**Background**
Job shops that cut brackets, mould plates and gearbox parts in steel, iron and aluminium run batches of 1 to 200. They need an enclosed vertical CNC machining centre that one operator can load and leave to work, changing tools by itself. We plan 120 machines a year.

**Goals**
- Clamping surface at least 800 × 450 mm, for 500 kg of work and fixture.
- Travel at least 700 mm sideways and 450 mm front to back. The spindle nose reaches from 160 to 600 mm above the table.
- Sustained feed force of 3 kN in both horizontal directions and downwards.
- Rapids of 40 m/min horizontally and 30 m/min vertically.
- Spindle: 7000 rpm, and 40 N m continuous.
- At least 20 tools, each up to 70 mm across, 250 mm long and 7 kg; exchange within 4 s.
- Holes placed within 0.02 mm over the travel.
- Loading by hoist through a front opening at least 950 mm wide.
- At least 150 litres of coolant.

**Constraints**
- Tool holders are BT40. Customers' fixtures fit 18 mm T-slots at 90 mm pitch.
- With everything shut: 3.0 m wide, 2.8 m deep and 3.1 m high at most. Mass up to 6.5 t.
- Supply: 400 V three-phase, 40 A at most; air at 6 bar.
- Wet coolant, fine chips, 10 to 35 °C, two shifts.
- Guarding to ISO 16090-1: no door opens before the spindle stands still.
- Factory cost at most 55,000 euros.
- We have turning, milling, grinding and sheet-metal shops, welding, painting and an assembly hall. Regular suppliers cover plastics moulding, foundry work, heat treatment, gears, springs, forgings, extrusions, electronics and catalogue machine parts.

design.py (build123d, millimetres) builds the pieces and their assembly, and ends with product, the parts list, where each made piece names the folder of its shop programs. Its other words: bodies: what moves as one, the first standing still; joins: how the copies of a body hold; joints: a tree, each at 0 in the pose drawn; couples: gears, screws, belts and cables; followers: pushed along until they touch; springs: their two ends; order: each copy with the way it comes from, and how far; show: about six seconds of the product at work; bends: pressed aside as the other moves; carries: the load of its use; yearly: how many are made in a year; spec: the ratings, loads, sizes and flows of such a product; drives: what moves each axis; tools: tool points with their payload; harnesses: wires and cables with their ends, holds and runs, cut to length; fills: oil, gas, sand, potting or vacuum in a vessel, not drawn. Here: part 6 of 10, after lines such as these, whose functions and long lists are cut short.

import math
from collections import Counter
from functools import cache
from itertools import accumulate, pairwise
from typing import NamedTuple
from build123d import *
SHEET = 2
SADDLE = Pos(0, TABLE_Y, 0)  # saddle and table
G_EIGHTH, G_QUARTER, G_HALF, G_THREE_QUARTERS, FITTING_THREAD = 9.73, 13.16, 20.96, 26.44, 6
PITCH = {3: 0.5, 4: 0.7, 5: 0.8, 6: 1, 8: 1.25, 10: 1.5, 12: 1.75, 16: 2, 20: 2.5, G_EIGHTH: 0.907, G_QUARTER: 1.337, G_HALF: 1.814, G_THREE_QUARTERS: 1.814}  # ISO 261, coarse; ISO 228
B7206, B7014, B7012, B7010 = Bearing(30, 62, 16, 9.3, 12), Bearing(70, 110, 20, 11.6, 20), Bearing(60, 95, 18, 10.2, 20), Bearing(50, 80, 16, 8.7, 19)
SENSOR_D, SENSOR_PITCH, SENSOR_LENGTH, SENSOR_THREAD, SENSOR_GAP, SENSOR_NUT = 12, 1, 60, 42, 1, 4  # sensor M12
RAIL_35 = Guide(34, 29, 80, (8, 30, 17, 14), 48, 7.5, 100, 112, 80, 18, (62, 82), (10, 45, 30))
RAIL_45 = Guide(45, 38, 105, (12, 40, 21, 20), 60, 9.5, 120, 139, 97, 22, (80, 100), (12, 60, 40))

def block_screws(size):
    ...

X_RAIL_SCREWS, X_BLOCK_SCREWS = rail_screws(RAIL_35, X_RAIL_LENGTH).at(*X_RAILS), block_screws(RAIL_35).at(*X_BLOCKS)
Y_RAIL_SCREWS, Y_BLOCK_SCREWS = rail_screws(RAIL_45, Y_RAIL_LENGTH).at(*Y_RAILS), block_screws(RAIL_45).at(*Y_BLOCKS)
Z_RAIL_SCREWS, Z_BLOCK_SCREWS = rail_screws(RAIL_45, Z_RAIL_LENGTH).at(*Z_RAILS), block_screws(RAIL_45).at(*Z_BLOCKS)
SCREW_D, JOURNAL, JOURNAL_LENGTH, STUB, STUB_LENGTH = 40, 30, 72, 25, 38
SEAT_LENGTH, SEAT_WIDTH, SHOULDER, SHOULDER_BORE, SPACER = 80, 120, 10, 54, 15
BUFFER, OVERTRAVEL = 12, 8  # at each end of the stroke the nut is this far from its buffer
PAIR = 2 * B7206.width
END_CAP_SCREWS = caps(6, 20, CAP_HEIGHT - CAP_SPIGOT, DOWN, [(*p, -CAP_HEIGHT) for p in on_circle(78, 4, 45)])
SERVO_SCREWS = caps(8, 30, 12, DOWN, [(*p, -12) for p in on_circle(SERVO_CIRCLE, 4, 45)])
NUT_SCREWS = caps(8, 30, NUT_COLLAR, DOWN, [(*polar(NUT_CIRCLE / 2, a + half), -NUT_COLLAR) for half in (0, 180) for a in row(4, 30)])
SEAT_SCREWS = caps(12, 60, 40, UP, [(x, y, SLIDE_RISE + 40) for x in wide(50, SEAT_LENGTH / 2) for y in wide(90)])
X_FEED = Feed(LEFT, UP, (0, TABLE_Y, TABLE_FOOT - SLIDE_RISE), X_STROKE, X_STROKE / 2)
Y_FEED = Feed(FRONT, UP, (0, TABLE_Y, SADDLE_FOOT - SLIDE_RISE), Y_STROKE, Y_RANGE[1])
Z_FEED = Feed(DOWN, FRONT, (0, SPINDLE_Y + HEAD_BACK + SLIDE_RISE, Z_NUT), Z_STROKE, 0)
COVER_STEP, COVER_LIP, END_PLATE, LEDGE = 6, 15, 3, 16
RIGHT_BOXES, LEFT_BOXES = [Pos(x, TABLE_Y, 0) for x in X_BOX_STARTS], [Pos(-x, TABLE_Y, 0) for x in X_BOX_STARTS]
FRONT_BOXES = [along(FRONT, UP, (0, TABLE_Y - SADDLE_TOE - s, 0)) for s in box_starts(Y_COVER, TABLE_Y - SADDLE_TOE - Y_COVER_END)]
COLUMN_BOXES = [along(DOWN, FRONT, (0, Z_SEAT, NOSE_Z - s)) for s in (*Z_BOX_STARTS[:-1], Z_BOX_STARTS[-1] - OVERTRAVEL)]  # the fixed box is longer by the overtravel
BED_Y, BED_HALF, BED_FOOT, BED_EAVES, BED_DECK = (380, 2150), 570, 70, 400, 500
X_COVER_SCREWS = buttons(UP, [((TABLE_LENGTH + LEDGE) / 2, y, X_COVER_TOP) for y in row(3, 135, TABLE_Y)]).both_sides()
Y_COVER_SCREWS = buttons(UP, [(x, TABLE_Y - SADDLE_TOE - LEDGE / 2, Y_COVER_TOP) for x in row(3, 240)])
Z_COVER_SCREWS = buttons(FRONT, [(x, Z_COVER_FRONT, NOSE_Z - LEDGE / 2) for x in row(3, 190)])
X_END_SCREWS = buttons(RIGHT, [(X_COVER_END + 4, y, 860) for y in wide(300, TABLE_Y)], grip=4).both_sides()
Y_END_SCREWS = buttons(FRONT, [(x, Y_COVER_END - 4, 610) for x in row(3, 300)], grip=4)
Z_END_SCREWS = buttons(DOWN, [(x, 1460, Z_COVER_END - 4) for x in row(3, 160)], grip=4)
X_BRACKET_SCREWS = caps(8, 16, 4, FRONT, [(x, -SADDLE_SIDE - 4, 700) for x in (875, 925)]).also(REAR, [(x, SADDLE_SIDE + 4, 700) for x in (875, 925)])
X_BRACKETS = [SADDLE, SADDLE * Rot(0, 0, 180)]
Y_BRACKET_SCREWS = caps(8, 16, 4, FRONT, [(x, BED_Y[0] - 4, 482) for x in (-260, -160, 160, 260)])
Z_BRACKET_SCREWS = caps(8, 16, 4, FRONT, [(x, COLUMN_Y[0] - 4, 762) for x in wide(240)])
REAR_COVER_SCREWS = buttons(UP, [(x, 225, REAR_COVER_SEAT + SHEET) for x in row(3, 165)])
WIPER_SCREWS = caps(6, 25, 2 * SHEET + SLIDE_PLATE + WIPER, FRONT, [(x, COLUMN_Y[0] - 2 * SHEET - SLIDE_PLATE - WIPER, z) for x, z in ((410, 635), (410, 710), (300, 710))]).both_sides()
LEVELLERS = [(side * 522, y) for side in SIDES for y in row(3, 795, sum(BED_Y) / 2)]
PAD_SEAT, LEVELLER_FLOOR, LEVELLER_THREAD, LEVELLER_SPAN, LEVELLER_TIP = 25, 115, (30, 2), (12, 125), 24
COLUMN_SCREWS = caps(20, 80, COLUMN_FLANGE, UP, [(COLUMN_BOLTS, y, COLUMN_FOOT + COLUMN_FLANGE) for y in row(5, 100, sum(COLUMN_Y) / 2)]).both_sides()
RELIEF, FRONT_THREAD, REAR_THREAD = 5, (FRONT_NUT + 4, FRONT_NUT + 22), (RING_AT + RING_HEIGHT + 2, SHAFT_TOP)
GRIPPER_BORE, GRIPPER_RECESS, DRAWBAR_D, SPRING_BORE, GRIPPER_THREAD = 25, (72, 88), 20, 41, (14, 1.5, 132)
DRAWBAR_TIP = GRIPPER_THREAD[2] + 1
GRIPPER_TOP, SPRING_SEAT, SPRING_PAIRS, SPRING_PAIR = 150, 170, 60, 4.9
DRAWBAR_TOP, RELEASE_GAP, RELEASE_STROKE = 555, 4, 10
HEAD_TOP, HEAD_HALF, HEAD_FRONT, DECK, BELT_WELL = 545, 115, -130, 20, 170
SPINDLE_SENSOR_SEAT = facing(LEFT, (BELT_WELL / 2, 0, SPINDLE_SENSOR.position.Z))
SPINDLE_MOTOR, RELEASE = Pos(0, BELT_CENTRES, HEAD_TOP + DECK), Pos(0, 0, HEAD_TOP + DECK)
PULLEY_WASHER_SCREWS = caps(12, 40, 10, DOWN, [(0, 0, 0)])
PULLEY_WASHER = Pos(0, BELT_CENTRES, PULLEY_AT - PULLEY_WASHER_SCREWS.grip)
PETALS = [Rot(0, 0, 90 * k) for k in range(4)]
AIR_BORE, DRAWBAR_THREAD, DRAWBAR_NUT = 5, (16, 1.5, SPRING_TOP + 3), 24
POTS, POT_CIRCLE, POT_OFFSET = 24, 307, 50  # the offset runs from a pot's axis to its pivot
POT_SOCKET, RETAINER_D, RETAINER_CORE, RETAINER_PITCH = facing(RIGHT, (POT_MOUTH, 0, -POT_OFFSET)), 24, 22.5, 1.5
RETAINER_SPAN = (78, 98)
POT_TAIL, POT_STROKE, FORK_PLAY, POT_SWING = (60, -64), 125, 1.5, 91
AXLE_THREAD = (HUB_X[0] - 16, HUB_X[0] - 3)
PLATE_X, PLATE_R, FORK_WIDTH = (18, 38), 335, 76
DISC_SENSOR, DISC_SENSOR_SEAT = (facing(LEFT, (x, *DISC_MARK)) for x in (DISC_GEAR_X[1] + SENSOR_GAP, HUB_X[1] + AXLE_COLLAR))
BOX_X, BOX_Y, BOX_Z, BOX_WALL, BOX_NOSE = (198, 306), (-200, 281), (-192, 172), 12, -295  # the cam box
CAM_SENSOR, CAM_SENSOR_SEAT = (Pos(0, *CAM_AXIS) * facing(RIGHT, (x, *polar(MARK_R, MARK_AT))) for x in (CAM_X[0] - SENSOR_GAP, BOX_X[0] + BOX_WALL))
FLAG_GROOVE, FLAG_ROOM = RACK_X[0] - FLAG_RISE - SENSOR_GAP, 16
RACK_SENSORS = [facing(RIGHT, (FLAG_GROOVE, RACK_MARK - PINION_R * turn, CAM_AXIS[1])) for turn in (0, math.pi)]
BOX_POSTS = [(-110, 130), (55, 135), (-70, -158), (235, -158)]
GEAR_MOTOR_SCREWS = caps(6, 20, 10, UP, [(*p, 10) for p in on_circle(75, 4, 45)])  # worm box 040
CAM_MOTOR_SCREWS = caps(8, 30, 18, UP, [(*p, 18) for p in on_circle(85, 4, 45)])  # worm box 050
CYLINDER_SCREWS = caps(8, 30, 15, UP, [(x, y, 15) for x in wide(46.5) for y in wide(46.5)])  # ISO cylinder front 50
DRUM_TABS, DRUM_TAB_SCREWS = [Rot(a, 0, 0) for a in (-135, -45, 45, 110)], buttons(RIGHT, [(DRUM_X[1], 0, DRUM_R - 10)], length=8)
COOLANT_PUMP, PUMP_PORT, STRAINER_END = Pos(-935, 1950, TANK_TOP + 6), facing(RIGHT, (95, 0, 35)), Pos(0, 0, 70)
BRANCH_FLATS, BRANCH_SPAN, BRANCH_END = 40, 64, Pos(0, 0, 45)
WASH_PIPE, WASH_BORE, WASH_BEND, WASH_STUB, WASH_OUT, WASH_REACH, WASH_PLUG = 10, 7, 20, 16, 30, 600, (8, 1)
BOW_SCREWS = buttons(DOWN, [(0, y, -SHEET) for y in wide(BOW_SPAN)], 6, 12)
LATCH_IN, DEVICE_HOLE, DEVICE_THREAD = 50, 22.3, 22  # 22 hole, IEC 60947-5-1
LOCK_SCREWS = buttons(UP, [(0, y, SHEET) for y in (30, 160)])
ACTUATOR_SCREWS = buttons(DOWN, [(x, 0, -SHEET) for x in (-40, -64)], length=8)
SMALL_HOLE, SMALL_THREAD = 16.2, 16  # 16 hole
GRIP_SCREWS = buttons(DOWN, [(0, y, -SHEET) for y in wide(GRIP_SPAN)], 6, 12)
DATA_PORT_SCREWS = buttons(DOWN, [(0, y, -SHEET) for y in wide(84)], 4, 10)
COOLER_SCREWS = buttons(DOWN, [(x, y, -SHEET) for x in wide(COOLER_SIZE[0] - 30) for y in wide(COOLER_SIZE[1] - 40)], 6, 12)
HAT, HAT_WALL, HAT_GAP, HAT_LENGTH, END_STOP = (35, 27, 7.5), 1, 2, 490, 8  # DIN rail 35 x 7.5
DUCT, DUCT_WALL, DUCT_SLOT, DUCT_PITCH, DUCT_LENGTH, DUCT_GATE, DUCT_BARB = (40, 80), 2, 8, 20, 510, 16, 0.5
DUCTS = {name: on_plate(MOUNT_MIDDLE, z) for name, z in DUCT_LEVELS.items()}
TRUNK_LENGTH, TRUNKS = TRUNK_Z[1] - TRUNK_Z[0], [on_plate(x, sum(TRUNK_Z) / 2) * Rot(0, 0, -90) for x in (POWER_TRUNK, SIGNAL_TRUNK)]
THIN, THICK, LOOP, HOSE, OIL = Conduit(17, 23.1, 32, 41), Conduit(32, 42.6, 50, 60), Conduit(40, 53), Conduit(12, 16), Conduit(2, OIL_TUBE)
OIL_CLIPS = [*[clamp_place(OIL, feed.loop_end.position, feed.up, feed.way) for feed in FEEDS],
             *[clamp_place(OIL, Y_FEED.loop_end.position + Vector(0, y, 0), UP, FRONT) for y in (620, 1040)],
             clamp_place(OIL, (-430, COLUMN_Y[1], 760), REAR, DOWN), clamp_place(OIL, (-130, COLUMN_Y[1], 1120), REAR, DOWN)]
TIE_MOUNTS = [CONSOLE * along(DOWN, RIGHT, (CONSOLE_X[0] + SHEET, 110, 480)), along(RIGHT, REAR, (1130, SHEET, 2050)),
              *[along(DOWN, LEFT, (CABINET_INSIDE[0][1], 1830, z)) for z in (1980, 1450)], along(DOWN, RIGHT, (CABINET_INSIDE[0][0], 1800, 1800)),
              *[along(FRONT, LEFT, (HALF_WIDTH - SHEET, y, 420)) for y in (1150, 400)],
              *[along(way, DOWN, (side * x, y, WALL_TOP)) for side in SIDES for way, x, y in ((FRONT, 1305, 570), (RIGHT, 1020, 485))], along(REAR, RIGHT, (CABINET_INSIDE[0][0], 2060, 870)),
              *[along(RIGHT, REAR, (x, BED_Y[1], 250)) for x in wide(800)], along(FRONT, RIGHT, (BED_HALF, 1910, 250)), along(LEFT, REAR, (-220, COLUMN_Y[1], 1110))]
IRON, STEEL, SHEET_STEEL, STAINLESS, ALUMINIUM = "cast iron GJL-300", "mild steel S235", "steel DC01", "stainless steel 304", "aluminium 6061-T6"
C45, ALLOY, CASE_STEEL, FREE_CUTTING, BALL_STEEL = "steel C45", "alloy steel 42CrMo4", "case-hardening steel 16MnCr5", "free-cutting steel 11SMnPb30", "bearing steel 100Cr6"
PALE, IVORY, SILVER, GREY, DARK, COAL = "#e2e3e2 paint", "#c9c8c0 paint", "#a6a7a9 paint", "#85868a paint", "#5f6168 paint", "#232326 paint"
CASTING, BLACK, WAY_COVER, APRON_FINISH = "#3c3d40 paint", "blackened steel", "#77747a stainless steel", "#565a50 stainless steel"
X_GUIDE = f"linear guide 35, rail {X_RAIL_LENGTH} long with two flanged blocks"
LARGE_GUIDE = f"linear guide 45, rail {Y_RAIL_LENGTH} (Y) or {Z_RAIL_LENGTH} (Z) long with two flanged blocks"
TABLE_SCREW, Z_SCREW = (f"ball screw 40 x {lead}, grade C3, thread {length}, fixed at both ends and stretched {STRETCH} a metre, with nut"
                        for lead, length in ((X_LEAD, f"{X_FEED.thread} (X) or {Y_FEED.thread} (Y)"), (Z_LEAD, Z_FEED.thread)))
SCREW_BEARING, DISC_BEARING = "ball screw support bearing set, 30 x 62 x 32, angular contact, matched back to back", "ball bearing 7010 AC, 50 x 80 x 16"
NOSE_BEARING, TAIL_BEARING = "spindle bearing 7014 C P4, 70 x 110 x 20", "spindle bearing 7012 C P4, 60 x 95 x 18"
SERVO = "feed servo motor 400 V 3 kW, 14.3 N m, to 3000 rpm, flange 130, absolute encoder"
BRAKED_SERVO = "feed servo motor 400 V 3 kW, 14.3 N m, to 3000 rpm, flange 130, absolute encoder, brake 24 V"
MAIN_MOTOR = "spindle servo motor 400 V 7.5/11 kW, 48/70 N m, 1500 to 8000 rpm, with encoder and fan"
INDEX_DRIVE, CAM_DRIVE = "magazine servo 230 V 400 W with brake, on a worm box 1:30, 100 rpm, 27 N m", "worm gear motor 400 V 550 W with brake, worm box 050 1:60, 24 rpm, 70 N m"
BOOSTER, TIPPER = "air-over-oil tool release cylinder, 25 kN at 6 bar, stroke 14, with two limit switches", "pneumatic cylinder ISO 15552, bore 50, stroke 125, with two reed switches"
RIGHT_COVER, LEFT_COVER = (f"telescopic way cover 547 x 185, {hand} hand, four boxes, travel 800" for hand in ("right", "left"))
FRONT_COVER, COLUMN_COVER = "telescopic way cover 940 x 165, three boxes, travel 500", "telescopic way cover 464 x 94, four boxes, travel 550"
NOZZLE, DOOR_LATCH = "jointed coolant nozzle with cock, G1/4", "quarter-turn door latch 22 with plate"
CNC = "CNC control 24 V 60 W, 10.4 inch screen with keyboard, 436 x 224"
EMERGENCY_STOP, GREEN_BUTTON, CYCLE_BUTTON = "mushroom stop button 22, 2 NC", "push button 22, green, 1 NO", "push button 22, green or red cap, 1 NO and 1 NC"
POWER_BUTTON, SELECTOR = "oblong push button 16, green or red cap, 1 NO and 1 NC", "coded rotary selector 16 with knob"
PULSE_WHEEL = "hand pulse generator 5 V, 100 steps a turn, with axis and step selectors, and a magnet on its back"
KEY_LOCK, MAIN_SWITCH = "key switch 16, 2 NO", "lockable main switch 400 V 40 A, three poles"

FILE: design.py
def thread(male, d, pitch, start, end):
    return {"male": male, "d": d, "pitch": pitch, "from": list(start), "to": list(end)}


def tapped(screws, depth=None):
    """The threads that a bought unit has for these screws."""
    return [thread(False, screws.d, PITCH[screws.d], *[(place * Pos(0, 0, -z)).position for z in (screws.grip, screws.grip + depth if depth else screws.length + 2)]) for place in screws.places]


def made(material, finish, *threads):
    return {"material": material, "finish": finish} | ({"threads": list(threads)} if threads else {})


def bought(name, material, finish, grams, *threads):
    return {"bought": name, "grams": grams} | made(material, finish, *threads)


def lock_nut(d, pitch, outside, height, grams):
    return bought(f"precision lock nut M{d} x {pitch}, {outside} x {height}, radial screws", C45, BLACK, grams, thread(False, d, pitch, (0, 0, 0), (0, 0, height)))


def panel_nut(d):
    return bought(f"fixing nut M{d} x 1", "brass", "zinc steel", d // 6, thread(False, d, 1, (0, 0, 0), (0, 0, 3)))


def device(name, d, finish="black plastic", grams=25, length=14):
    return bought(name, "zinc and plastic", finish, grams, thread(True, d, 1, (0, 0, 0), (0, 0, -length)))


def switchgear(name, grams, finish="light grey plastic"):
    return bought(f"{name}, with rail clip", "PA6-GF30 V0", finish, grams)


def journal_threads(feed):
    return [thread(True, JOURNAL, 1.5, (0, 0, end + way * JOURNAL_LENGTH), (0, 0, end + way * (PAIR + SPACER))) for end, way in ((0, -1), (feed.thread, 1))]


CAM_FOLLOWER = bought("needle cam follower 19 with stud M8", BALL_STEEL, "steel", 30, thread(True, 8, 1.25, (0, 0, 0), (0, 0, -11)))
POT_BODIES = [f"pot {k + 1}" for k in range(POTS)]
PETAL_BODIES = [f"petal {k + 1}" for k in range(len(PETALS))]
CLAW_LATCHES, LOCK_PINS = ([f"{name} {k}" for k in (1, 2)] for name in ("claw latch", "lock pin"))


def push_in_fitting(name, port, hose, grams):
    return bought(f"push-in fitting {name} for hose {hose}", "brass, nickel plated", "nickel", grams, thread(True, port, PITCH[port], (0, 0, 0), (0, 0, -FITTING_THREAD)))


def sensor_thread(seat, depth):
    return thread(False, SENSOR_D, SENSOR_PITCH, seat.position, (seat * Pos(0, 0, -depth)).position)


# Each piece: how many there are, the body that they move with (or bodies that share them evenly, in turn), and what it is.
PIECES = {
    # bed, saddle, table and column
    "Bed": (1, "frame", made(IRON, CASTING, *[thread(False, 30, 2, (x, y, BED_FOOT), (x, y, LEVELLER_FLOOR)) for x, y in LEVELLERS])),
    "Levelling pad": (6, "frame", made(STEEL, BLACK)),
    "Levelling screw": (6, "frame", made(C45, BLACK, thread(True, 30, 2, (0, 0, 12), (0, 0, 125)))),
    "Levelling nut": (6, "frame", {"bought": "ISO4035 M30x2"}),
    "Saddle": (1, "saddle", made(IRON, CASTING)),
    "Table": (1, "table", made(IRON, "ground steel")),
    "Table plug": (20, "table", made(FREE_CUTTING, "steel")),
    "Column": (1, "frame", made(IRON, CASTING)),
    "Column dowel": (2, "frame", {"bought": "ISO2338 10x80"}),
    # guides
    "X rail": (2, "saddle", bought(X_GUIDE, BALL_STEEL, "ground steel", 9800)),
    "X block": (4, "table", bought(X_GUIDE, BALL_STEEL, "ground steel", 1560, *tapped(block_screws(RAIL_35)))),
    "Y rail": (2, "frame", bought(LARGE_GUIDE, BALL_STEEL, "ground steel", 10700)),
    "Y block": (4, "saddle", bought(LARGE_GUIDE, BALL_STEEL, "ground steel", 2790, *tapped(block_screws(RAIL_45)))),
    "Z rail": (2, "frame", bought(LARGE_GUIDE, BALL_STEEL, "ground steel", 12500)),
    "Z block": (4, "head", bought(LARGE_GUIDE, BALL_STEEL, "ground steel", 2790, *tapped(block_screws(RAIL_45)))),
    # pieces that the three feed drives share, in the order X, Y, Z
    "Motor bracket": (3, ["saddle", "frame", "frame"], made(IRON, CASTING)),
    "Tail housing": (3, ["saddle", "frame", "frame"], made(IRON, CASTING)),
    "Nut seat": (3, ["table", "saddle", "head"], made(IRON, CASTING)),
    "Bearing cap": (6, ["saddle", "frame", "frame"], made(C45, BLACK)),
    "Screw spacer": (6, ["x screw", "y screw", "z screw"], made(C45, "ground steel")),
    "Stretch washer": (3, ["x screw", "y screw", "z screw"], made(C45, "ground steel")),
    "Screw bearing outer": (6, ["saddle", "frame", "frame"], bought(SCREW_BEARING, BALL_STEEL, "ground steel", 190)),
    "Screw bearing inner": (6, ["x screw", "y screw", "z screw"], bought(SCREW_BEARING, BALL_STEEL, "ground steel", 210)),
    "Screw lock nut": (6, ["x screw", "y screw", "z screw"], lock_nut(JOURNAL, 1.5, 45, 12, 78)),
    "End buffer": (6, ["saddle", "frame", "frame"], bought(f"polyurethane end buffer 63 x 44 x {BUFFER}", "polyurethane", "#c8a030 plastic", 23)),
    "Coupling": (3, ["x screw", "y screw", "z screw"], bought("clamp-hub bellows coupling 60 N m, bores 24 and 25", "aluminium and steel", "aluminium", 560)),
    "Housing dowel": (12, ["saddle", "frame", "frame"], {"bought": "ISO2338 8x40"}),
    "Oil junction": (6, ["table", "saddle", "head"], bought("way oil junction with metering units for tube 4, on a hollow bolt G1/8", "brass", "brass", 190, thread(True, G_EIGHTH, PITCH[G_EIGHTH], (0, 0, 0), (0, 0, -8)))),
    "Oil tube clip": (len(OIL_CLIPS), ["saddle", *["frame"] * (len(OIL_CLIPS) - 1)], bought("tube clip 4 for one screw M5", "PA6", "black plastic", 4)),
    # X drive
    "X ball screw": (1, "x screw", bought(TABLE_SCREW, BALL_STEEL, "bright steel", 10000, *journal_threads(X_FEED))),
    "X ball nut": (1, "table", bought(TABLE_SCREW, BALL_STEEL, "steel", 1630)),
    "X motor case": (1, "saddle", bought(SERVO, "aluminium and steel", "black paint", 10500)),
    "X motor shaft": (1, "x screw", bought(SERVO, C45, "steel", 580)),
    # Y drive
    "Y ball screw": (1, "y screw", bought(TABLE_SCREW, BALL_STEEL, "bright steel", 7200, *journal_threads(Y_FEED))),
    "Y ball nut": (1, "saddle", bought(TABLE_SCREW, BALL_STEEL, "steel", 1630)),
    "Y motor case": (1, "frame", bought(SERVO, "aluminium and steel", "black paint", 10500)),
    "Y motor shaft": (1, "y screw", bought(SERVO, C45, "steel", 580)),
    # Z drive
    "Z ball screw": (1, "z screw", bought(Z_SCREW, BALL_STEEL, "bright steel", 7700, *journal_threads(Z_FEED))),
    "Z ball nut": (1, "head", bought(Z_SCREW, BALL_STEEL, "steel", 1630)),
    "Z motor case": (1, "frame", bought(BRAKED_SERVO, "aluminium and steel", "black paint", 12100)),
    "Z motor shaft": (1, "z screw", bought(BRAKED_SERVO, C45, "steel", 580)),
    # way covers
    "Right cover A": (1, "table", bought(RIGHT_COVER, STAINLESS, WAY_COVER, 4900)),
    "Right cover B": (1, "right cover B", bought(RIGHT_COVER, STAINLESS, WAY_COVER, 4900)),
    "Right cover C": (1, "right cover C", bought(RIGHT_COVER, STAINLESS, WAY_COVER, 4800)),
    "Right cover D": (1, "saddle", bought(RIGHT_COVER, STAINLESS, WAY_COVER, 6500, *tapped(X_END_SCREWS.within(RIGHT_BOXES[3]), END_PLATE)[:2])),
    "Left cover A": (1, "table", bought(LEFT_COVER, STAINLESS, WAY_COVER, 4900)),
    "Left cover B": (1, "left cover B", bought(LEFT_COVER, STAINLESS, WAY_COVER, 4900)),
    "Left cover C": (1, "left cover C", bought(LEFT_COVER, STAINLESS, WAY_COVER, 4800)),
    "Left cover D": (1, "saddle", bought(LEFT_COVER, STAINLESS, WAY_COVER, 6500, *tapped(X_END_SCREWS.within(LEFT_BOXES[3]), END_PLATE)[2:])),
    "Front cover A": (1, "saddle", bought(FRONT_COVER, STAINLESS, WAY_COVER, 6000)),
    "Front cover B": (1, "front cover B", bought(FRONT_COVER, STAINLESS, WAY_COVER, 6000)),
    "Front cover C": (1, "frame", bought(FRONT_COVER, STAINLESS, WAY_COVER, 8800, *tapped(Y_END_SCREWS.within(FRONT_BOXES[2]), END_PLATE))),
    "Column cover A": (1, "head", bought(COLUMN_COVER, STAINLESS, WAY_COVER, 2500)),
    "Column cover B": (1, "column cover B", bought(COLUMN_COVER, STAINLESS, WAY_COVER, 2400)),
    "Column cover C": (1, "column cover C", bought(COLUMN_COVER, STAINLESS, WAY_COVER, 2300)),
    "Column cover D": (1, "frame", bought(COLUMN_COVER, STAINLESS, WAY_COVER, 3000, *tapped(Z_END_SCREWS.within(COLUMN_BOXES[3]), END_PLATE))),
    "Rear way cover": (1, "saddle", made(STAINLESS, WAY_COVER)),
    "Cover slide": (1, "frame", made("acetal (POM)", "black plastic")),
    "Cover wiper": (1, "frame", made("rubber NBR", "black rubber")),
    "Wiper plate": (1, "frame", made(STAINLESS, WAY_COVER)),
    "Arch guard": (1, "frame", made(SHEET_STEEL, DARK)),
    "X cover bracket": (2, "saddle", made(STEEL, DARK)),
    "Y cover bracket": (1, "frame", made(STEEL, DARK)),
    "Z cover bracket": (1, "frame", made(STEEL, DARK)),
    "Table skirt": (1, "table", made(STAINLESS, WAY_COVER)),
    "Skirt stay": (2, "table", made(STAINLESS, WAY_COVER)),
    # head and spindle
    "Head": (1, "head", made(IRON, CASTING, sensor_thread(SPINDLE_SENSOR_SEAT, HEAD_HALF - BELT_WELL / 2))),
    "Spindle housing": (1, "head", made(C45, "chrome")),
    "Nose cap": (1, "head", made(C45, "chrome")),
    "Spindle rear cap": (1, "head", made(C45, BLACK)),
    "Cartridge O-ring": (2, "head", {"bought": "ORING 145x3", "material": "rubber NBR"}),
    "Purge plug": (1, "head", {"bought": "ISO4026 M6x6"}),
    "Purge fitting": (1, "head", push_in_fitting("G1/8", G_EIGHTH, 6, 9)),
    "Spindle shaft": (1, "spindle", made("nitriding steel 31CrMoV9", "ground steel", thread(True, 70, 2, *[(0, 0, z) for z in FRONT_THREAD]), thread(True, 60, 2, *[(0, 0, z) for z in REAR_THREAD]))),
    "Front bearing outer": (4, "head", bought(NOSE_BEARING, BALL_STEEL, "ground steel", 274)),
    "Front bearing inner": (4, "spindle", bought(NOSE_BEARING, BALL_STEEL, "ground steel", 336)),
    "Rear bearing outer": (2, "head", bought(TAIL_BEARING, BALL_STEEL, "ground steel", 190)),
    "Rear bearing inner": (2, "spindle", bought(TAIL_BEARING, BALL_STEEL, "ground steel", 225)),
    "Inner spacer": (1, "spindle", made(ALLOY, "ground steel")),
    "Outer spacer": (1, "head", made(ALLOY, "ground steel")),
    "Bearing lock nut": (1, "spindle", lock_nut(70, 2, 92, 18, 372)),
    "Pulley sleeve": (1, "spindle", made(ALLOY, "ground steel")),
    "Spindle pulley": (1, "spindle", made(C45, BLACK)),
    "Pulley key": (2, ["spindle", "spindle motor"], bought("feather key 10 x 8 x 45", C45, "steel", 27)),
    "Pulley lock nut": (1, "spindle", lock_nut(60, 2, 80, 16, 260)),
    "Orientation ring": (1, "spindle", made(C45, BLACK)),
    "Sensor": (5, ["head", *["frame"] * 4], bought("inductive sensor M12, flush, 2 mm, PNP 24 V, plug M12", "brass, nickel plated", "nickel", 28, thread(True, SENSOR_D, SENSOR_PITCH, (0, 0, 0), (0, 0, -SENSOR_THREAD)))),
    "Sensor nut": (5, ["head", *["frame"] * 4], bought("sensor lock nut M12 x 1", "brass, nickel plated", "nickel", 5, thread(False, SENSOR_D, SENSOR_PITCH, (0, 0, 0), (0, 0, SENSOR_NUT)))),
    "Drive key": (2, "spindle", made(CASE_STEEL, "ground steel")),
    "Gripper": (1, "drawbar", made(ALLOY, BLACK, thread(False, *GRIPPER_THREAD[:2], (0, 0, GRIPPER_TOP), (0, 0, GRIPPER_THREAD[2])))),
    "Gripper petal": (len(PETALS), PETAL_BODIES, made(ALLOY, BLACK)),
    "Garter spring": (1, "drawbar", bought("garter spring, coil 2, wire 0.4, 18 inside when free", "spring steel", "steel", 1)),
    "Drawbar": (1, "drawbar", made(ALLOY, "ground steel", thread(True, *GRIPPER_THREAD[:2], (0, 0, DRAWBAR_TIP), (0, 0, GRIPPER_TOP)), thread(True, *DRAWBAR_THREAD[:2], (0, 0, DRAWBAR_TOP), (0, 0, DRAWBAR_THREAD[2])))),
    "Drawbar nut": (2, "drawbar", made(C45, BLACK, thread(False, *DRAWBAR_THREAD[:2], (0, 0, 0), (0, 0, DRAWBAR_NUT)))),
    "Disc spring stack": (1, "spindle", bought("stack of 120 disc springs 40 x 20.4 x 2.25 in nested pairs, 324 free, 10 kN at 294", "spring steel", BLACK, 1970)),
    "Motor plate": (1, "head", made(STEEL, BLACK)),
    "Tension bar": (1, "head", made(STEEL, BLACK)),
    "Spindle motor case": (1, "head", bought(MAIN_MOTOR, "aluminium and steel", "black paint", 60000)),
    "Spindle motor shaft": (1, "spindle motor", bought(MAIN_MOTOR, C45, "steel", 3600, *tapped(PULLEY_WASHER_SCREWS.at(PULLEY_WASHER).within(SPINDLE_MOTOR)))),
    "Motor pulley": (1, "spindle motor", made(C45, BLACK)),
    "Pulley washer": (1, "spindle motor", made(STEEL, BLACK)),
    "Spindle belt": (1, "head", bought("toothed belt 880-8M-50", "rubber", "black rubber", 250)),
    "Release bridge": (1, "head", made(STEEL, BLACK)),
    "Release cylinder": (1, "head", bought(BOOSTER, "aluminium and steel", "aluminium", 10500)),
    "Release piston": (1, "release piston", bought(BOOSTER, C45, "chrome", 600)),
    # head cover
    "Head cover floor": (1, "head", made(SHEET_STEEL, GREY)),
    "Head cover front": (1, "head", made(SHEET_STEEL, GREY)),
    "Head cover back": (1, "head", made(SHEET_STEEL, GREY)),
    "Head cover front bracket": (1, "head", made(STEEL, GREY)),
    "Head cover left": (1, "head", made(SHEET_STEEL, GREY)),
    "Head cover upper right": (1, "head", made(SHEET_STEEL, GREY)),
    "Head cover lower right": (1, "head", made(SHEET_STEEL, GREY)),
    "Release button body": (1, "head", device(GREEN_BUTTON, DEVICE_THREAD, "chrome")),
    "Release button cap": (1, "head", bought(GREEN_BUTTON, "PC", "#3f9c72 plastic", 4)),
    "Coolant manifold": (1, "head", made(ALUMINIUM, "black anodised aluminium")),
    "Gallery plug": (1, "head", bought("sealing plug G1/4", "brass", "brass", 9, thread(True, G_QUARTER, PITCH[G_QUARTER], (0, 0, 0), (0, 0, -10)))),
    "Manifold fitting": (1, "head", push_in_fitting("G1/2", G_HALF, HOSE.outside, 62)),
    "Nozzle cock": (3, "head", bought(NOZZLE, "acetal (POM)", "#d9772b plastic", 15, thread(True, G_QUARTER, 1.337, (0, 0, 0), (0, 0, 9)))),
    "Nozzle hose": (3, "head", bought(NOZZLE, "acetal (POM)", "#1f5c9e plastic", 20)),
    # tool magazine
    "Magazine frame": (1, "frame", made(IRON, CASTING, sensor_thread(DISC_SENSOR_SEAT, PLATE_X[1] - DISC_SENSOR_SEAT.position.X))),
    "Changer shim": (1, "frame", made(STEEL, "ground steel")),
    "Changer dowel": (2, "frame", {"bought": "ISO2338 8x40"}),
    "Cam box dowel": (2, "frame", {"bought": "ISO2338 5x20"}),
    "Disc axle": (1, "frame", made(C45, "steel", thread(True, B7010.bore, 1.5, *[(x, 0, 0) for x in AXLE_THREAD]))),
    "Disc bearing outer": (2, "disc", bought(DISC_BEARING, BALL_STEEL, "ground steel", 120)),
    "Disc bearing inner": (2, "frame", bought(DISC_BEARING, BALL_STEEL, "ground steel", 140)),
    "Axle lock nut": (1, "frame", lock_nut(50, 1.5, 70, 14, 195)),
    "Disc hub": (1, "disc", made(C45, BLACK)),
    "Pot disc": (1, "disc", made(ALUMINIUM, "aluminium")),
    "Pin keeper": (1, "disc", made(STEEL, BLACK)),
    "Disc gear": (1, "disc", made(C45, BLACK)),
    "Tool pot": (24, POT_BODIES, made("PA6-GF30", "black plastic")),
    "Pot pin": (24, POT_BODIES, {"bought": "ISO2338 8x40"}),
    "Pot retainer": (24, POT_BODIES, bought("pull stud retainer BT40, self-tapping M24 x 1.5 x 20, four sprung balls, 200 N", C45, "steel", 40,
                                            thread(True, RETAINER_D, -RETAINER_PITCH, (0, 0, 0), (0, 0, RETAINER_SPAN[1] - RETAINER_SPAN[0])))),
    "Index motor case": (1, "frame", bought(INDEX_DRIVE, "aluminium and steel", "grey paint", 4200, *tapped(GEAR_MOTOR_SCREWS))),
    "Index motor shaft": (1, "index pinion", bought(INDEX_DRIVE, C45, "steel", 340)),
    "Index pinion": (1, "index pinion", made(ALLOY, BLACK)),
    "Index key": (1, "index pinion", bought("feather key 6 x 6 x 28", C45, "steel", 8)),
    "Pot cylinder": (1, "frame", bought(TIPPER, "aluminium", "aluminium", 1500, *tapped(CYLINDER_SCREWS))),
    "Pot piston": (1, "pot fork", bought(TIPPER, C45, "chrome", 650, thread(True, 16, 1.5, (0, 0, 69 + POT_STROKE), (0, 0, 37 + POT_STROKE)))),
    "Pot fork": (1, "pot fork", made(C45, BLACK)),
    "Drum shell": (1, "frame", made(SHEET_STEEL, IVORY)),
    "Drum face": (1, "frame", made(SHEET_STEEL, IVORY)),
    "Drum tab": (len(DRUM_TABS), "frame", made(STEEL, IVORY)),
    "Drum hatch": (1, "frame", made(SHEET_STEEL, IVORY)),
    # cam box and arm
    "Cam box": (1, "frame", made(IRON, CASTING, sensor_thread(CAM_SENSOR_SEAT, BOX_WALL), *[sensor_thread(seat, FLAG_GROOVE - BOX_X[0]) for seat in RACK_SENSORS])),
    "Cam box lid": (1, "frame", made(ALUMINIUM, "aluminium")),
    "Oil plug": (3, "frame", bought("magnetic screw plug G1/2 with collar", "steel", "zinc steel", 42, thread(True, G_HALF, 1.814, (0, 0, 0), (0, 0, -BOX_WALL)))),
    "Sight glass": (2, "frame", bought("oil sight glass G1/2", "brass", "brass", 38, thread(True, G_HALF, PITCH[G_HALF], (0, 0, 0), (0, 0, -10)))),
    "Rod seal": (1, "frame", bought("rod seal with wiper 40 x 52 x 8", "rubber NBR", "black rubber", 9)),
    "Bonded seal": (len(BOX_POSTS), "frame", bought("bonded sealing washer M10, 16 x 1.5, steel and NBR", STEEL, "zinc steel", 1)),
    "Lid gasket": (1, "frame", made("card", "card")),  # oil-proof gasket paper
    "Lid dowel": (2, "frame", {"bought": "ISO2338 5x20"}),
    "Lid bush": (1, "frame", bought("wrapped PTFE-lined plain bush 25 x 28 x 10", "steel", "bronze", 9)),
    "Lever bush": (1, "lever", bought("wrapped PTFE-lined plain bush 20 x 23 x 12", "steel", "bronze", 9)),
    "Cam motor case": (1, "frame", bought(CAM_DRIVE, "aluminium and steel", "grey paint", 12000, *tapped(CAM_MOTOR_SCREWS))),
    "Cam motor shaft": (1, "cam", bought(CAM_DRIVE, C45, "steel", 830)),
    "Cam disc": (1, "cam", made(ALLOY, "steel")),
    "Lift cam": (1, "cam", made(CASE_STEEL, "steel")),
    "Cam spacer": (1, "cam", made("bronze CuSn12", "bronze")),
    "Cam key": (1, "cam", bought("feather key 8 x 7 x 50", C45, "steel", 21)),
    "Arm rack": (1, "rack", made(C45, "steel")),
    "Rack spring": (1, "frame", made("spring steel", "steel")),
    "Arm pinion": (1, "pinion", made(ALLOY, "steel")),
    "Pinion circlip": (1, "pinion", {**bought("retaining ring for a shaft of 34", "spring steel", BLACK, 4), "flexible": True}),
    "Lift lever": (1, "lever", made(C45, BLACK)),
    "Cam roller": (3, ["lever", "lever", "rack"], CAM_FOLLOWER),
    "Lever pin": (1, "frame", made(C45, "steel")),
    "Lift collar": (1, "arm", made(C45, "steel")),
    "Collar cap": (1, "arm", made(CASE_STEEL, "ground steel")),
    "Arm guide": (1, "frame", made(CASE_STEEL, "ground steel")),
    "Arm bush": (1, "frame", made("bronze CuSn12", "bronze")),
    "Arm shaft": (1, "arm", made(ALLOY, "ground steel")),
    "Changer arm": (1, "arm", made(ALLOY, BLACK)),
    "Arm locking ring": (1, "arm", bought("taper locking ring 35 x 60 x 20, clamp type", C45, "steel", 300)),
    "Arm cap": (1, "arm", made(C45, BLACK)),
    "Arm latch": (2, CLAW_LATCHES, made(C45, "steel")),
    "Latch rod": (2, CLAW_LATCHES, made(C45, "steel")),
    "Lock pin": (2, LOCK_PINS, made(C45, "steel")),
    "Lock spring": (2, "arm", made("spring steel", "steel")),
    "Claw key": (2, "arm", made(ALLOY, BLACK)),
    "Latch spring": (2, "arm", made("spring steel", "steel")),
    # base frame, plinth, trays and tank
    "Front bar": (1, "frame", made(STEEL, DARK)),
    "Left side bar": (1, "frame", made(STEEL, DARK)),
    "Right side bar": (1, "frame", made(STEEL, DARK)),
    "Frame arm": (4, "frame", made(STEEL, DARK)),
    "Cabinet arm": (2, "frame", made(STEEL, DARK)),
    "Arm plate": (6, "frame", made(STEEL, DARK)),
    "Tube cap": (6, "frame", made(STEEL, DARK)),
    "Corner gusset": (2, "frame", made(STEEL, DARK)),
    "Plinth front": (1, "frame", made(SHEET_STEEL, DARK)),
    "Toe liner": (1, "frame", made(SHEET_STEEL, DARK)),
    "Toe back": (1, "frame", made(SHEET_STEEL, DARK)),
    "Plinth left": (1, "frame", made(SHEET_STEEL, DARK)),
    "Plinth right": (1, "frame", made(SHEET_STEEL, DARK)),
    "Left tray": (1, "frame", made(SHEET_STEEL, PALE)),
    "Right tray": (1, "frame", made(SHEET_STEEL, PALE)),
    "Tray end": (2, "frame", made(SHEET_STEEL, PALE)),
    "Tray ramp": (2, "frame", made(SHEET_STEEL, PALE)),
    "Wash elbow": (2, "frame", bought("elbow for tube 10, one end with cutting ring, one push-in", "brass, nickel plated", "nickel", 35)),
    "Drip sheet": (1, "frame", made(SHEET_STEEL, PALE)),
    "Coolant tank": (1, "frame", made(SHEET_STEEL, DARK)),
    "Chip trough": (1, "frame", made(SHEET_STEEL, DARK)),
    "Tank end": (1, "frame", made(SHEET_STEEL, DARK)),
    "Tank front": (1, "frame", made(SHEET_STEEL, DARK)),
    "Tank spigot": (1, "frame", made(STEEL, DARK)),
    "Spigot seal": (1, "frame", bought("pipe grommet with lip, for pipe 60 in a hole of 70", "rubber NBR", "black rubber", 16)),
    "Tank screen": (1, "frame", made(STAINLESS, "stainless steel")),
    "Tank wheel": (4, "frame", bought("weld-on fixed castor 34 x 24, 40 high, 150 kg", STEEL, "zinc steel", 260)),
    "Float switch": (1, "frame", bought("side-mounted float switch G1/2, 24 V, 1 NO, plug M12", STAINLESS, "steel", 110, thread(True, G_HALF, PITCH[G_HALF], (0, 0, 0), (0, 0, -10)))),
    "Line strainer": (1, "frame", bought("Y strainer G3/4, stainless mesh 0.5", "brass", "brass", 380, thread(True, G_THREE_QUARTERS, PITCH[G_THREE_QUARTERS], (0, 0, 0), (0, 0, -2 * FITTING_THREAD)),
                                         thread(False, G_THREE_QUARTERS, PITCH[G_THREE_QUARTERS], STRAINER_END.position, (STRAINER_END * Pos(0, 0, -16)).position))),
    "Trough drain": (1, "frame", made(SHEET_STEEL, DARK)),
    "Trough end": (2, "frame", made(SHEET_STEEL, DARK)),
    "Chip pan": (2, "chip pan", made(SHEET_STEEL, DARK)),
    "Pan grip": (1, "chip pan", made(SHEET_STEEL, DARK)),
    "Bed drip strip": (1, "frame", made(SHEET_STEEL, PALE)),
    "Wash pipe": (2, "frame", made(STEEL, PALE, thread(False, *WASH_PLUG, (WASH_REACH, 0, WASH_OUT), (WASH_REACH - 12, 0, WASH_OUT)))),
    "Wash pipe plug": (2, "frame", bought("sealing plug M8 x 1", "brass", "brass", 3, thread(True, *WASH_PLUG, (0, 0, 0), (0, 0, -8)))),
    "Tank skid": (2, "frame", made(STEEL, DARK)),
    "Tank lid": (1, "frame", made(STEEL, DARK)),
    "Coolant pump": (1, "frame", bought("immersion coolant pump 400 V 750 W, 60 L/min at 2 bar", "cast iron and aluminium", "black paint", 15000,
                                        thread(False, G_THREE_QUARTERS, PITCH[G_THREE_QUARTERS], PUMP_PORT.position, (PUMP_PORT * Pos(0, 0, -20)).position))),
    "Pump fitting": (1, "frame", push_in_fitting("G1/2", G_HALF, HOSE.outside, 62)),
    "Pump branch": (1, "frame", bought("distributor piece, G3/4 male to G1/2 female, with two push-in outlets 10", "brass", "brass", 420, thread(True, G_THREE_QUARTERS, PITCH[G_THREE_QUARTERS], (0, 0, 0), (0, 0, -2 * FITTING_THREAD)),
                                       thread(False, G_HALF, PITCH[G_HALF], BRANCH_END.position, (BRANCH_END * Pos(0, 0, -FITTING_THREAD - 3)).position))),
    # walls and roof
    "Left post": (1, "frame", made(SHEET_STEEL, GREY)),
    "Right post": (1, "frame", made(SHEET_STEEL, GREY)),
    "Left front panel": (1, "frame", made(SHEET_STEEL, PALE)),
    "Right front panel": (1, "frame", made(SHEET_STEEL, PALE)),
    "Apron": (1, "frame", made(STAINLESS, APRON_FINISH)),
    "Left lower wall": (1, "frame", made(SHEET_STEEL, PALE)),
    "Right lower wall": (1, "frame", made(SHEET_STEEL, PALE)),
    "Left upper wall": (1, "frame", made(SHEET_STEEL, PALE)),
    "Right upper wall": (1, "frame", made(SHEET_STEEL, PALE)),
    "Side door surround": (2, "frame", made(SHEET_STEEL, PALE)),
    "Side door jamb": (2, "frame", made(SHEET_STEEL, PALE)),
    "Left back corner": (1, "frame", made(SHEET_STEEL, PALE)),
    "Right back corner": (1, "frame", made(SHEET_STEEL, PALE)),
    "Left back wall": (1, "frame", made(SHEET_STEEL, PALE)),
    "Right back wall": (1, "frame", made(SHEET_STEEL, PALE)),
    "Back hatch": (1, "frame", made(SHEET_STEEL, PALE)),
    "Hatch frame": (1, "frame", made(SHEET_STEEL, PALE)),
    "Changer recess": (1, "frame", made(SHEET_STEEL, PALE)),
    "Left roof": (1, "frame", made(SHEET_STEEL, PALE)),
    "Right roof": (1, "frame", made(SHEET_STEEL, PALE)),
    "Tool hood": (1, "frame", made(SHEET_STEEL, PALE)),
    "Roof beam": (1, "frame", made(SHEET_STEEL, PALE)),
    "Beam seat": (2, "frame", made(STEEL, PALE)),
    "Rail carrier": (1, "frame", made(SHEET_STEEL, PALE)),
    "Door rail": (2, "frame", made(STEEL, PALE)),
    "Door track": (1, "frame", made(STEEL, "zinc steel")),
    "Door stop": (4, "frame", bought("polyurethane stop 25 x 20 with stud M6", "polyurethane", "black plastic", 18, thread(True, 6, 1, (0, 0, 0), (0, 0, -8)))),
    "Stop block": (4, "frame", made(STEEL, "zinc steel")),

    "Door lug": (2, ["left door", "right door"], made(STEEL, COAL)),
    "Air outlet": (1, "frame", bought("three-way push-in outlet G1/4 for tube 8", "PBT", "black plastic", 40, thread(True, G_QUARTER, 1.337, (0, 0, 0), (0, 0, -8)))),
    "Air outlet nut": (1, "frame", bought("bulkhead nut G1/4", "brass", "brass", 6, thread(False, G_QUARTER, 1.337, (0, 0, 0), (0, 0, 6)))),
    # sliding doors
    "Left door leaf": (1, "left door", made(SHEET_STEEL, COAL)),
    "Left door stile": (1, "left door", made(SHEET_STEEL, PALE)),
    "Left door top": (1, "left door", made(SHEET_STEEL, PALE)),
    "Door bumper": (2, "left door", bought("rubber bumper 12 x 11.5 with stud M4", "rubber", "black rubber", 3, thread(True, 4, 0.7, (0, 0, 0), (0, 0, -8)))),
    "Door catch": (1, "left door", bought("pot magnet 20 on a plate, with stud M4", "steel", "zinc steel", 60, thread(True, 4, 0.7, (0, 0, 0), (0, 0, -8)))),
    "Door tongue": (1, "left door", made(STEEL, PALE)),
    "Right door leaf": (1, "right door", made(SHEET_STEEL, COAL)),
    "Right door stile": (1, "right door", made(SHEET_STEEL, PALE)),
    "Right door top": (1, "right door", made(SHEET_STEEL, PALE)),
    "Door lap": (1, "right door", made(SHEET_STEEL, PALE)),
    "Jamb strip": (2, "frame", made(SHEET_STEEL, COAL)),
    "Door window frame": (2, ["left door", "right door"], made(STEEL, COAL)),
    "Door pane": (2, ["left door", "right door"], made("PC", "clear")),
    "Bow handle": (2, ["left door", "right door"], bought("bow handle 28 x 620, tapped M6", "aluminium", "aluminium", 650, *tapped(BOW_SCREWS))),
    "Door roller": (8, ["left door", "right door"], bought("grooved door roller 34 on a ball bearing, with stud M8", "steel", "zinc steel", 70, thread(True, 8, 1.25, (0, 0, 0), (0, 0, -11)))),
    "Roller nut": (8, ["left door", "right door"], {"bought": "ISO4035 M8"}),
    "Door hook": (2, ["left door", "right door"], made(STEEL, "zinc steel")),
    # side doors
    "Side door": (2, ["left side door", "right side door"], made(SHEET_STEEL, DARK)),
    "Side window frame": (2, ["left side door", "right side door"], made(STEEL, DARK)),
    "Side pane": (2, ["left side door", "right side door"], made("PC", "clear")),
    "Pivot nut": (6, "frame", {"bought": "ISO4035 M8"}),
    "Side door seal": (2, ["left side door", "right side door"], bought("self-adhesive door seal frame 800 x 1030", "foam rubber NBR", "black rubber", 45)),
    "Cabinet door seal": (1, "cabinet door", bought("self-adhesive door seal frame 670 x 1320", "foam rubber NBR", "black rubber", 50)),
    "Latch case": (3, ["left side door", "right side door", "cabinet door"], device(DOOR_LATCH, DEVICE_THREAD, "chrome", 120, 24)),
    "Latch tongue": (3, ["left latch", "right latch", "cabinet latch"], bought(DOOR_LATCH, "steel", "zinc steel", 70)),
    "Latch nut": (3, ["left side door", "right side door", "cabinet door"], panel_nut(DEVICE_THREAD)),
    # door interlocks
    "Door lock": (4, "frame", bought("safety door switch 40 x 190, 2 NC, locking 1300 N, solenoid 24 V 6 W", "PA6-GF30", "red plastic", 420, *tapped(LOCK_SCREWS))),
    "Lock actuator": (2, ["left door", "right door"], bought("cranked actuator blade 16 x 3, tapped M5", STAINLESS, "steel", 110, *tapped(ACTUATOR_SCREWS))),
    "Lock plate": (2, "frame", made(STEEL, PALE)),
    "Lock blade": (2, ["left side door", "right side door"], made(STEEL, GREY)),
    # console
    "Console canopy": (1, "frame", made(SHEET_STEEL, PALE)),
    "Canopy cheek": (2, "frame", made(SHEET_STEEL, PALE)),
    "Console corbel": (1, "frame", made(SHEET_STEEL, PALE)),
    "Corbel cheek": (1, "frame", made(SHEET_STEEL, PALE)),
    "Gun holster": (1, "frame", made(SHEET_STEEL, PALE)),
    "Console pivot": (2, "frame", made(STEEL, "steel")),
    "Console doubler": (1, "console", made(STEEL, SILVER)),
    "Console shell": (1, "console", made(SHEET_STEEL, SILVER)),
    "Console back": (1, "console", made(SHEET_STEEL, SILVER)),
    "Console pocket": (1, "console", made(SHEET_STEEL, COAL)),
    "Console handle": (1, "console", bought("U handle 16 x 200, tapped M6", "aluminium", "black paint", 160, *tapped(GRIP_SCREWS))),
    "Control case": (1, "console", bought(CNC, "ABS and steel", "#55545a plastic", 2900)),
    "Control screen": (1, "console", bought(CNC, "glass", "black glass", 250)),
    "Control light keys": (1, "console", bought(CNC, "PC", "white plastic", 25)),
    "Control dark keys": (1, "console", bought(CNC, "PC", "#3a393d plastic", 40)),
    "Operator plate": (1, "console", made("aluminium 5052-H32", "#55545a paint")),
    "Key board": (1, "console", made("FR4", "green")),
    "Standoff": (6, "console", bought("brass spacer M3 x 8, male and female", "brass", "brass", 2, thread(True, 3, 0.5, (0, 0, 0), (0, 0, 3)), thread(False, 3, 0.5, (0, 0, -8), (0, 0, -1)))),
    "Key caps": (1, "console", made("silicone", "white rubber")),
    "Red key": (5, "console", bought("board key 12 x 12 with red cap", "PC", "#b0485a plastic", 2)),
    "Yellow key": (1, "console", bought("board key 12 x 12 with yellow cap", "PC", "#f0d830 plastic", 2)),
    "Stop button body": (1, "console", device(EMERGENCY_STOP, DEVICE_THREAD, "yellow plastic")),
    "Stop button head": (1, "console", bought(EMERGENCY_STOP, "PC", "#f0502c plastic", 25)),
    "Start button body": (1, "console", device(CYCLE_BUTTON, DEVICE_THREAD)),
    "Start button cap": (1, "console", bought(CYCLE_BUTTON, "PC", "#3fb872 plastic", 4)),
    "Hold button body": (1, "console", device(CYCLE_BUTTON, DEVICE_THREAD)),
    "Hold button cap": (1, "console", bought(CYCLE_BUTTON, "PC", "#d02028 plastic", 4)),
    "On button body": (1, "console", device(POWER_BUTTON, SMALL_THREAD)),
    "On button cap": (1, "console", bought(POWER_BUTTON, "PC", "#3fb872 plastic", 3)),
    "Off button body": (1, "console", device(POWER_BUTTON, SMALL_THREAD)),
    "Off button cap": (1, "console", bought(POWER_BUTTON, "PC", "#d03850 plastic", 3)),
    "Selector body": (4, "console", device(SELECTOR, SMALL_THREAD)),
    "Selector knob": (4, "console", bought(SELECTOR, "ABS", "black plastic", 8)),
    "Key switch body": (1, "console", device(KEY_LOCK, SMALL_THREAD)),
    "Key switch key": (1, "console", bought(KEY_LOCK, "steel", "steel", 15)),
    "Console lock body": (1, "console", device(KEY_LOCK, SMALL_THREAD, "chrome")),
    "Console lock key": (1, "console", bought(KEY_LOCK, "steel", "steel", 15)),
    "Large device nut": (5, ["console"] * 3 + ["head", "frame"], panel_nut(DEVICE_THREAD)),
    "Small device nut": (8, "console", panel_nut(SMALL_THREAD)),
    "Data port": (1, "console", bought("front panel interface with flap, USB and RJ45", "ABS", "grey plastic", 140, *tapped(DATA_PORT_SCREWS))),
    "Handwheel gland": (1, "console", bought("low cable gland M12 x 1.5", "PA6", "black plastic", 4, thread(True, 12, 1.5, (0, 0, 0), (0, 0, -8)))),
    "Gland nut": (1, "console", bought("gland nut M12 x 1.5", "brass", "brass", 6, thread(False, 12, 1.5, (0, 0, 0), (0, 0, 5)))),
    "Console washer": (1, "frame", made("acetal (POM)", "white plastic")),
    "Handwheel case": (1, "frame", bought(PULSE_WHEEL, "ABS", "#d8d4c4 plastic", 240)),
    "Handwheel magnet": (1, "frame", bought(PULSE_WHEEL, "magnet NdFeB", "zinc steel", 100)),
    "Jamb clip": (1, "frame", bought("self-adhesive cable clip 8", "PA6", "black plastic", 2)),
    "Handwheel dial": (1, "frame", bought(PULSE_WHEEL, "aluminium", "aluminium", 90)),
    # cabinet and services
    "Cabinet base": (1, "frame", made(SHEET_STEEL, PALE)),
    "Base top": (1, "frame", made(STEEL, PALE)),
    "Base floor": (1, "frame", made(STEEL, PALE)),
    "Base cover": (1, "frame", made(SHEET_STEEL, PALE)),
    "Filter mat": (1, "frame", bought("air filter mat G4, 540 x 150 x 10, with adhesive rim", "felt", "white plastic", 25)),
    "Cabinet shell": (1, "frame", made(SHEET_STEEL, PALE)),
    "Cabinet top": (1, "frame", made(STEEL, PALE)),
    "Cabinet floor": (1, "frame", made(STEEL, PALE)),
    "Cabinet frame": (1, "frame", made(SHEET_STEEL, PALE)),
    "Cabinet door surround": (1, "frame", made(SHEET_STEEL, PALE)),
    "Cabinet door jamb": (1, "frame", made(SHEET_STEEL, PALE)),
    "Cabinet door": (1, "cabinet door", made(SHEET_STEEL, PALE)),
    "Mounting plate": (1, "frame", made("galvanised steel DX51D", "zinc steel")),
    "Servo amplifier": (3, "frame", bought("axis amplifier 400 V 3 kW with safe torque off", "aluminium and ABS", "black plastic", 4500)),
    "Spindle amplifier": (1, "frame", bought("spindle amplifier 400 V 7.5/11 kW, regenerative, with brake chopper, mains filter, safe stop 1 and safe standstill output", "aluminium and ABS", "black plastic", 9000)),
    "Magazine amplifier": (1, "frame", bought("axis amplifier 230 V 400 W with safe torque off", "aluminium and ABS", "black plastic", 1300)),
    "Cam contactor": (1, "frame", bought("reversing contactor pair 400 V 9 A, coils 24 V", "PA6 and copper", "grey plastic", 700)),
    "Braking resistor": (1, "frame", bought("aluminium-clad braking resistor 40 ohm, 800 V, for single stops of 30 kJ", "aluminium and ceramic", "aluminium", 1300)),
    "IO unit": (1, "frame", bought("I/O unit of the control, 24 V 10 W, 48 inputs, 32 relay outputs", "ABS", "grey plastic", 800)),
    "Heat exchanger": (1, "frame", bought("cabinet air-to-air heat exchanger 230 V 70 W, 35 W/K", "steel", PALE, 11000, *tapped(COOLER_SCREWS))),
    "Isolator body": (1, "frame", bought(MAIN_SWITCH, "PA6 and copper", "black plastic", 260, thread(True, DEVICE_THREAD, 1, (0, 0, 6), (0, 0, -SHEET)))),
    "Isolator handle": (1, "frame", bought("push-on padlock handle for a square shaft 6", "PA6", "red plastic", 40)),
    "Beacon": (1, "frame", bought("three-colour beacon, LED 24 V 3 W", "PC", "#e0a020 plastic", 300)),
    "Work lamp": (1, "frame", bought("LED tube work lamp 24 V 24 W, IP67", "aluminium and glass", "white plastic", 1700)),
    "Way oiler": (1, "frame", bought("timed way oil pump 230 V 25 W, 3 L, 15 bar, with level and pressure switches", "PC and steel", "#d8c890 plastic", 3200)),
    "Air unit": (1, "frame", bought("air unit G3/8: dump valve, filter, regulator, gauge, oiler and pressure switch 24 V", "aluminium", "aluminium", 1100)),
    "Valve block": (1, "frame", bought("three 5/2 air valves G1/4 on a manifold, coils 24 V 3 W", "aluminium", "aluminium", 900)),
    # switchgear
    "Hat rail": (2, "frame", bought(f"DIN rail 35 x 7.5, {HAT_LENGTH} long", "galvanised steel DX51D", "zinc steel", 180)),
    "End stop": (4, "frame", switchgear("clip-on end stop", 10)),
    "Feed block": (3, "frame", switchgear("distribution terminal block, three poles, 500 V 80 A", 230)),
    "Main contactor": (1, "frame", switchgear("contactor 3-pole 40 A with mirror contact, coil 24 V DC", 900)),
    "Pump contactor": (1, "frame", switchgear("contactor 3-pole 9 A, coil 24 V DC", 330)),
    "Spindle breaker": (1, "frame", switchgear("circuit breaker 3-pole C25 400 V", 330)),
    "Axis breaker": (1, "frame", switchgear("circuit breaker 3-pole C16 400 V", 330)),
    "Control breaker": (2, "frame", switchgear("circuit breaker 2-pole D4 400 V", 220)),
    "Motor breaker": (2, "frame", switchgear("overload breaker 3-pole 1.6 to 2.5 A 400 V", 280)),
    "Power supply": (1, "frame", switchgear("power supply 230 V to 24 V 10 A 240 W", 800)),
    "Fuse block": (1, "frame", switchgear("electronic fuse block 24 V, eight ways of 1 to 4 A", 200)),
    "Safety unit": (1, "frame", switchgear("safety relay unit 24 V 5 W, 20 inputs, 8 outputs, with off-delay", 520, "yellow plastic")),
    **{name: (1, "frame", bought(f"slotted wiring duct 40 x 80, {DUCT_LENGTH} long, cut for the {name.split()[0].lower()} row", "PVC", "grey plastic", 190)) for name in DUCTS},
    "Trunk duct": (2, "frame", bought(f"slotted wiring duct 40 x 80, {TRUNK_LENGTH} long", "PVC", "grey plastic", 290)),
    "Duct lid": (4, "frame", bought(f"clip-on duct lid 40, {DUCT_LENGTH} long", "PVC", "grey plastic", 70)),
    "Trunk lid": (2, "frame", bought(f"clip-on duct lid 40, {TRUNK_LENGTH} long", "PVC", "grey plastic", 105)),
    "Earth bar": (1, "frame", bought("earth terminal bar, ten ways of 10 mm2", "brass", "brass", 340)),
    "Transformer": (1, "frame", bought("control transformer 400 V to 230 V, 1000 VA", "steel and copper", "black paint", 13000)),
    "Earth stud": (1, "cabinet door", bought("weld stud M6 x 14, ISO 13918", STEEL, "copper", 3, thread(True, 6, 1, (0, 0, 14), (0, 0, 1)))),
    "Earth nut": (1, "cabinet door", {"bought": "ISO4032 M6"}),
    # cable ways
    "Thin conduit clamp": (5, ["saddle", *["frame"] * 4], bought("clamp for conduit 17", "PA6", "black plastic", 11)),
    "Thick conduit clamp": (3, "frame", bought("clamp for conduit 32", "PA6", "black plastic", 18)),
    "Loop conduit clamp": (2, ["head", "frame"], bought("clamp for conduit 40", "PA6", "black plastic", 24)),
    "Hose clamp": (2, "frame", bought("clamp for hose 16", "PA6", "black plastic", 7)),
    "Thin conduit gland": (5, "frame", bought("gland M32 x 1.5 for conduit 17", "PA6", "black plastic", 32, thread(True, THIN.thread, 1.5, (0, 0, 0), (0, 0, -10)))),
    "Thick conduit gland": (5, "frame", bought("gland M50 x 1.5 for conduit 32", "PA6", "black plastic", 60, thread(True, THICK.thread, 1.5, (0, 0, 0), (0, 0, -10)))),
    "Thin gland nut": (5, "frame", bought("gland nut M32 x 1.5", "PA6", "black plastic", 4, thread(False, THIN.thread, 1.5, (0, 0, 0), (0, 0, 6)))),
    "Thick gland nut": (5, "frame", bought("gland nut M50 x 1.5", "PA6", "black plastic", 9, thread(False, THICK.thread, 1.5, (0, 0, 0), (0, 0, 7)))),
    "Cable trough": (1, "frame", made(SHEET_STEEL, PALE)),
    "Tie mount": (len(TIE_MOUNTS), ["console", *["frame"] * (len(TIE_MOUNTS) - 1)], bought("self-adhesive cable tie mount 28 x 28", "PA6", "black plastic", 2)),
    "Grommet": (2, "frame", bought("snap-in rubber grommet for a hole of 32 in sheet 2", "rubber NBR", "black rubber", 6)),
}

# Each set of screws: the body or bodies, as above, and the screws. All screws of one size are copies of one piece.
SCREW_SETS = {
    # bed, saddle, table and column
    "Column screw": ("frame", COLUMN_SCREWS),
    # guides
    "X rail screw": ("saddle", X_RAIL_SCREWS),
    "X block screw": ("table", X_BLOCK_SCREWS),
    "Y rail screw": ("frame", Y_RAIL_SCREWS),
    "Y block screw": ("saddle", Y_BLOCK_SCREWS),
    "Z rail screw": ("frame", Z_RAIL_SCREWS),
    "Z block screw": ("head", Z_BLOCK_SCREWS),
    # X drive
    "X nut screw": ("table", NUT_SCREWS.at(X_FEED.nut)),
    "X seat screw": ("table", SEAT_SCREWS.at(X_FEED.seat)),
    "X cap screw": ("saddle", END_CAP_SCREWS.at(*X_FEED.ends)),
    "X motor screw": ("saddle", SERVO_SCREWS.at(X_FEED.motor)),
    "X foot screw": ("saddle", X_FEED.foot_screws),
    # Y drive
    "Y nut screw": ("saddle", NUT_SCREWS.at(Y_FEED.nut)),
    "Y seat screw": ("saddle", SEAT_SCREWS.at(Y_FEED.seat)),
    "Y cap screw": ("frame", END_CAP_SCREWS.at(*Y_FEED.ends)),
    "Y motor screw": ("frame", SERVO_SCREWS.at(Y_FEED.motor)),
    "Y foot screw": ("frame", Y_FEED.foot_screws),
    # Z drive
    "Z nut screw": ("head", NUT_SCREWS.at(Z_FEED.nut)),
    "Z seat screw": ("head", SEAT_SCREWS.at(Z_FEED.seat)),
    "Z cap screw": ("frame", END_CAP_SCREWS.at(*Z_FEED.ends)),
    "Z motor screw": ("frame", SERVO_SCREWS.at(Z_FEED.motor)),
    "Z foot screw": ("frame", Z_FEED.foot_screws),
    # way covers
    "X cover screw": ("table", X_COVER_SCREWS),
    "Y cover screw": ("saddle", Y_COVER_SCREWS),
    "Z cover screw": ("head", Z_COVER_SCREWS),
    "X cover end screw": ("saddle", X_END_SCREWS),
    "Y cover end screw": ("frame", Y_END_SCREWS),
    "Z cover end screw": ("frame", Z_END_SCREWS),
    "X cover bracket screw": ("saddle", X_BRACKET_SCREWS.at(*X_BRACKETS)),
    "Y cover bracket screw": ("frame", Y_BRACKET_SCREWS),
    "Z cover bracket screw": ("frame", Z_BRACKET_SCREWS),
    "Rear cover screw": ("saddle", REAR_COVER_SCREWS.at(SADDLE)),
    "Wiper screw": ("frame", WIPER_SCREWS),
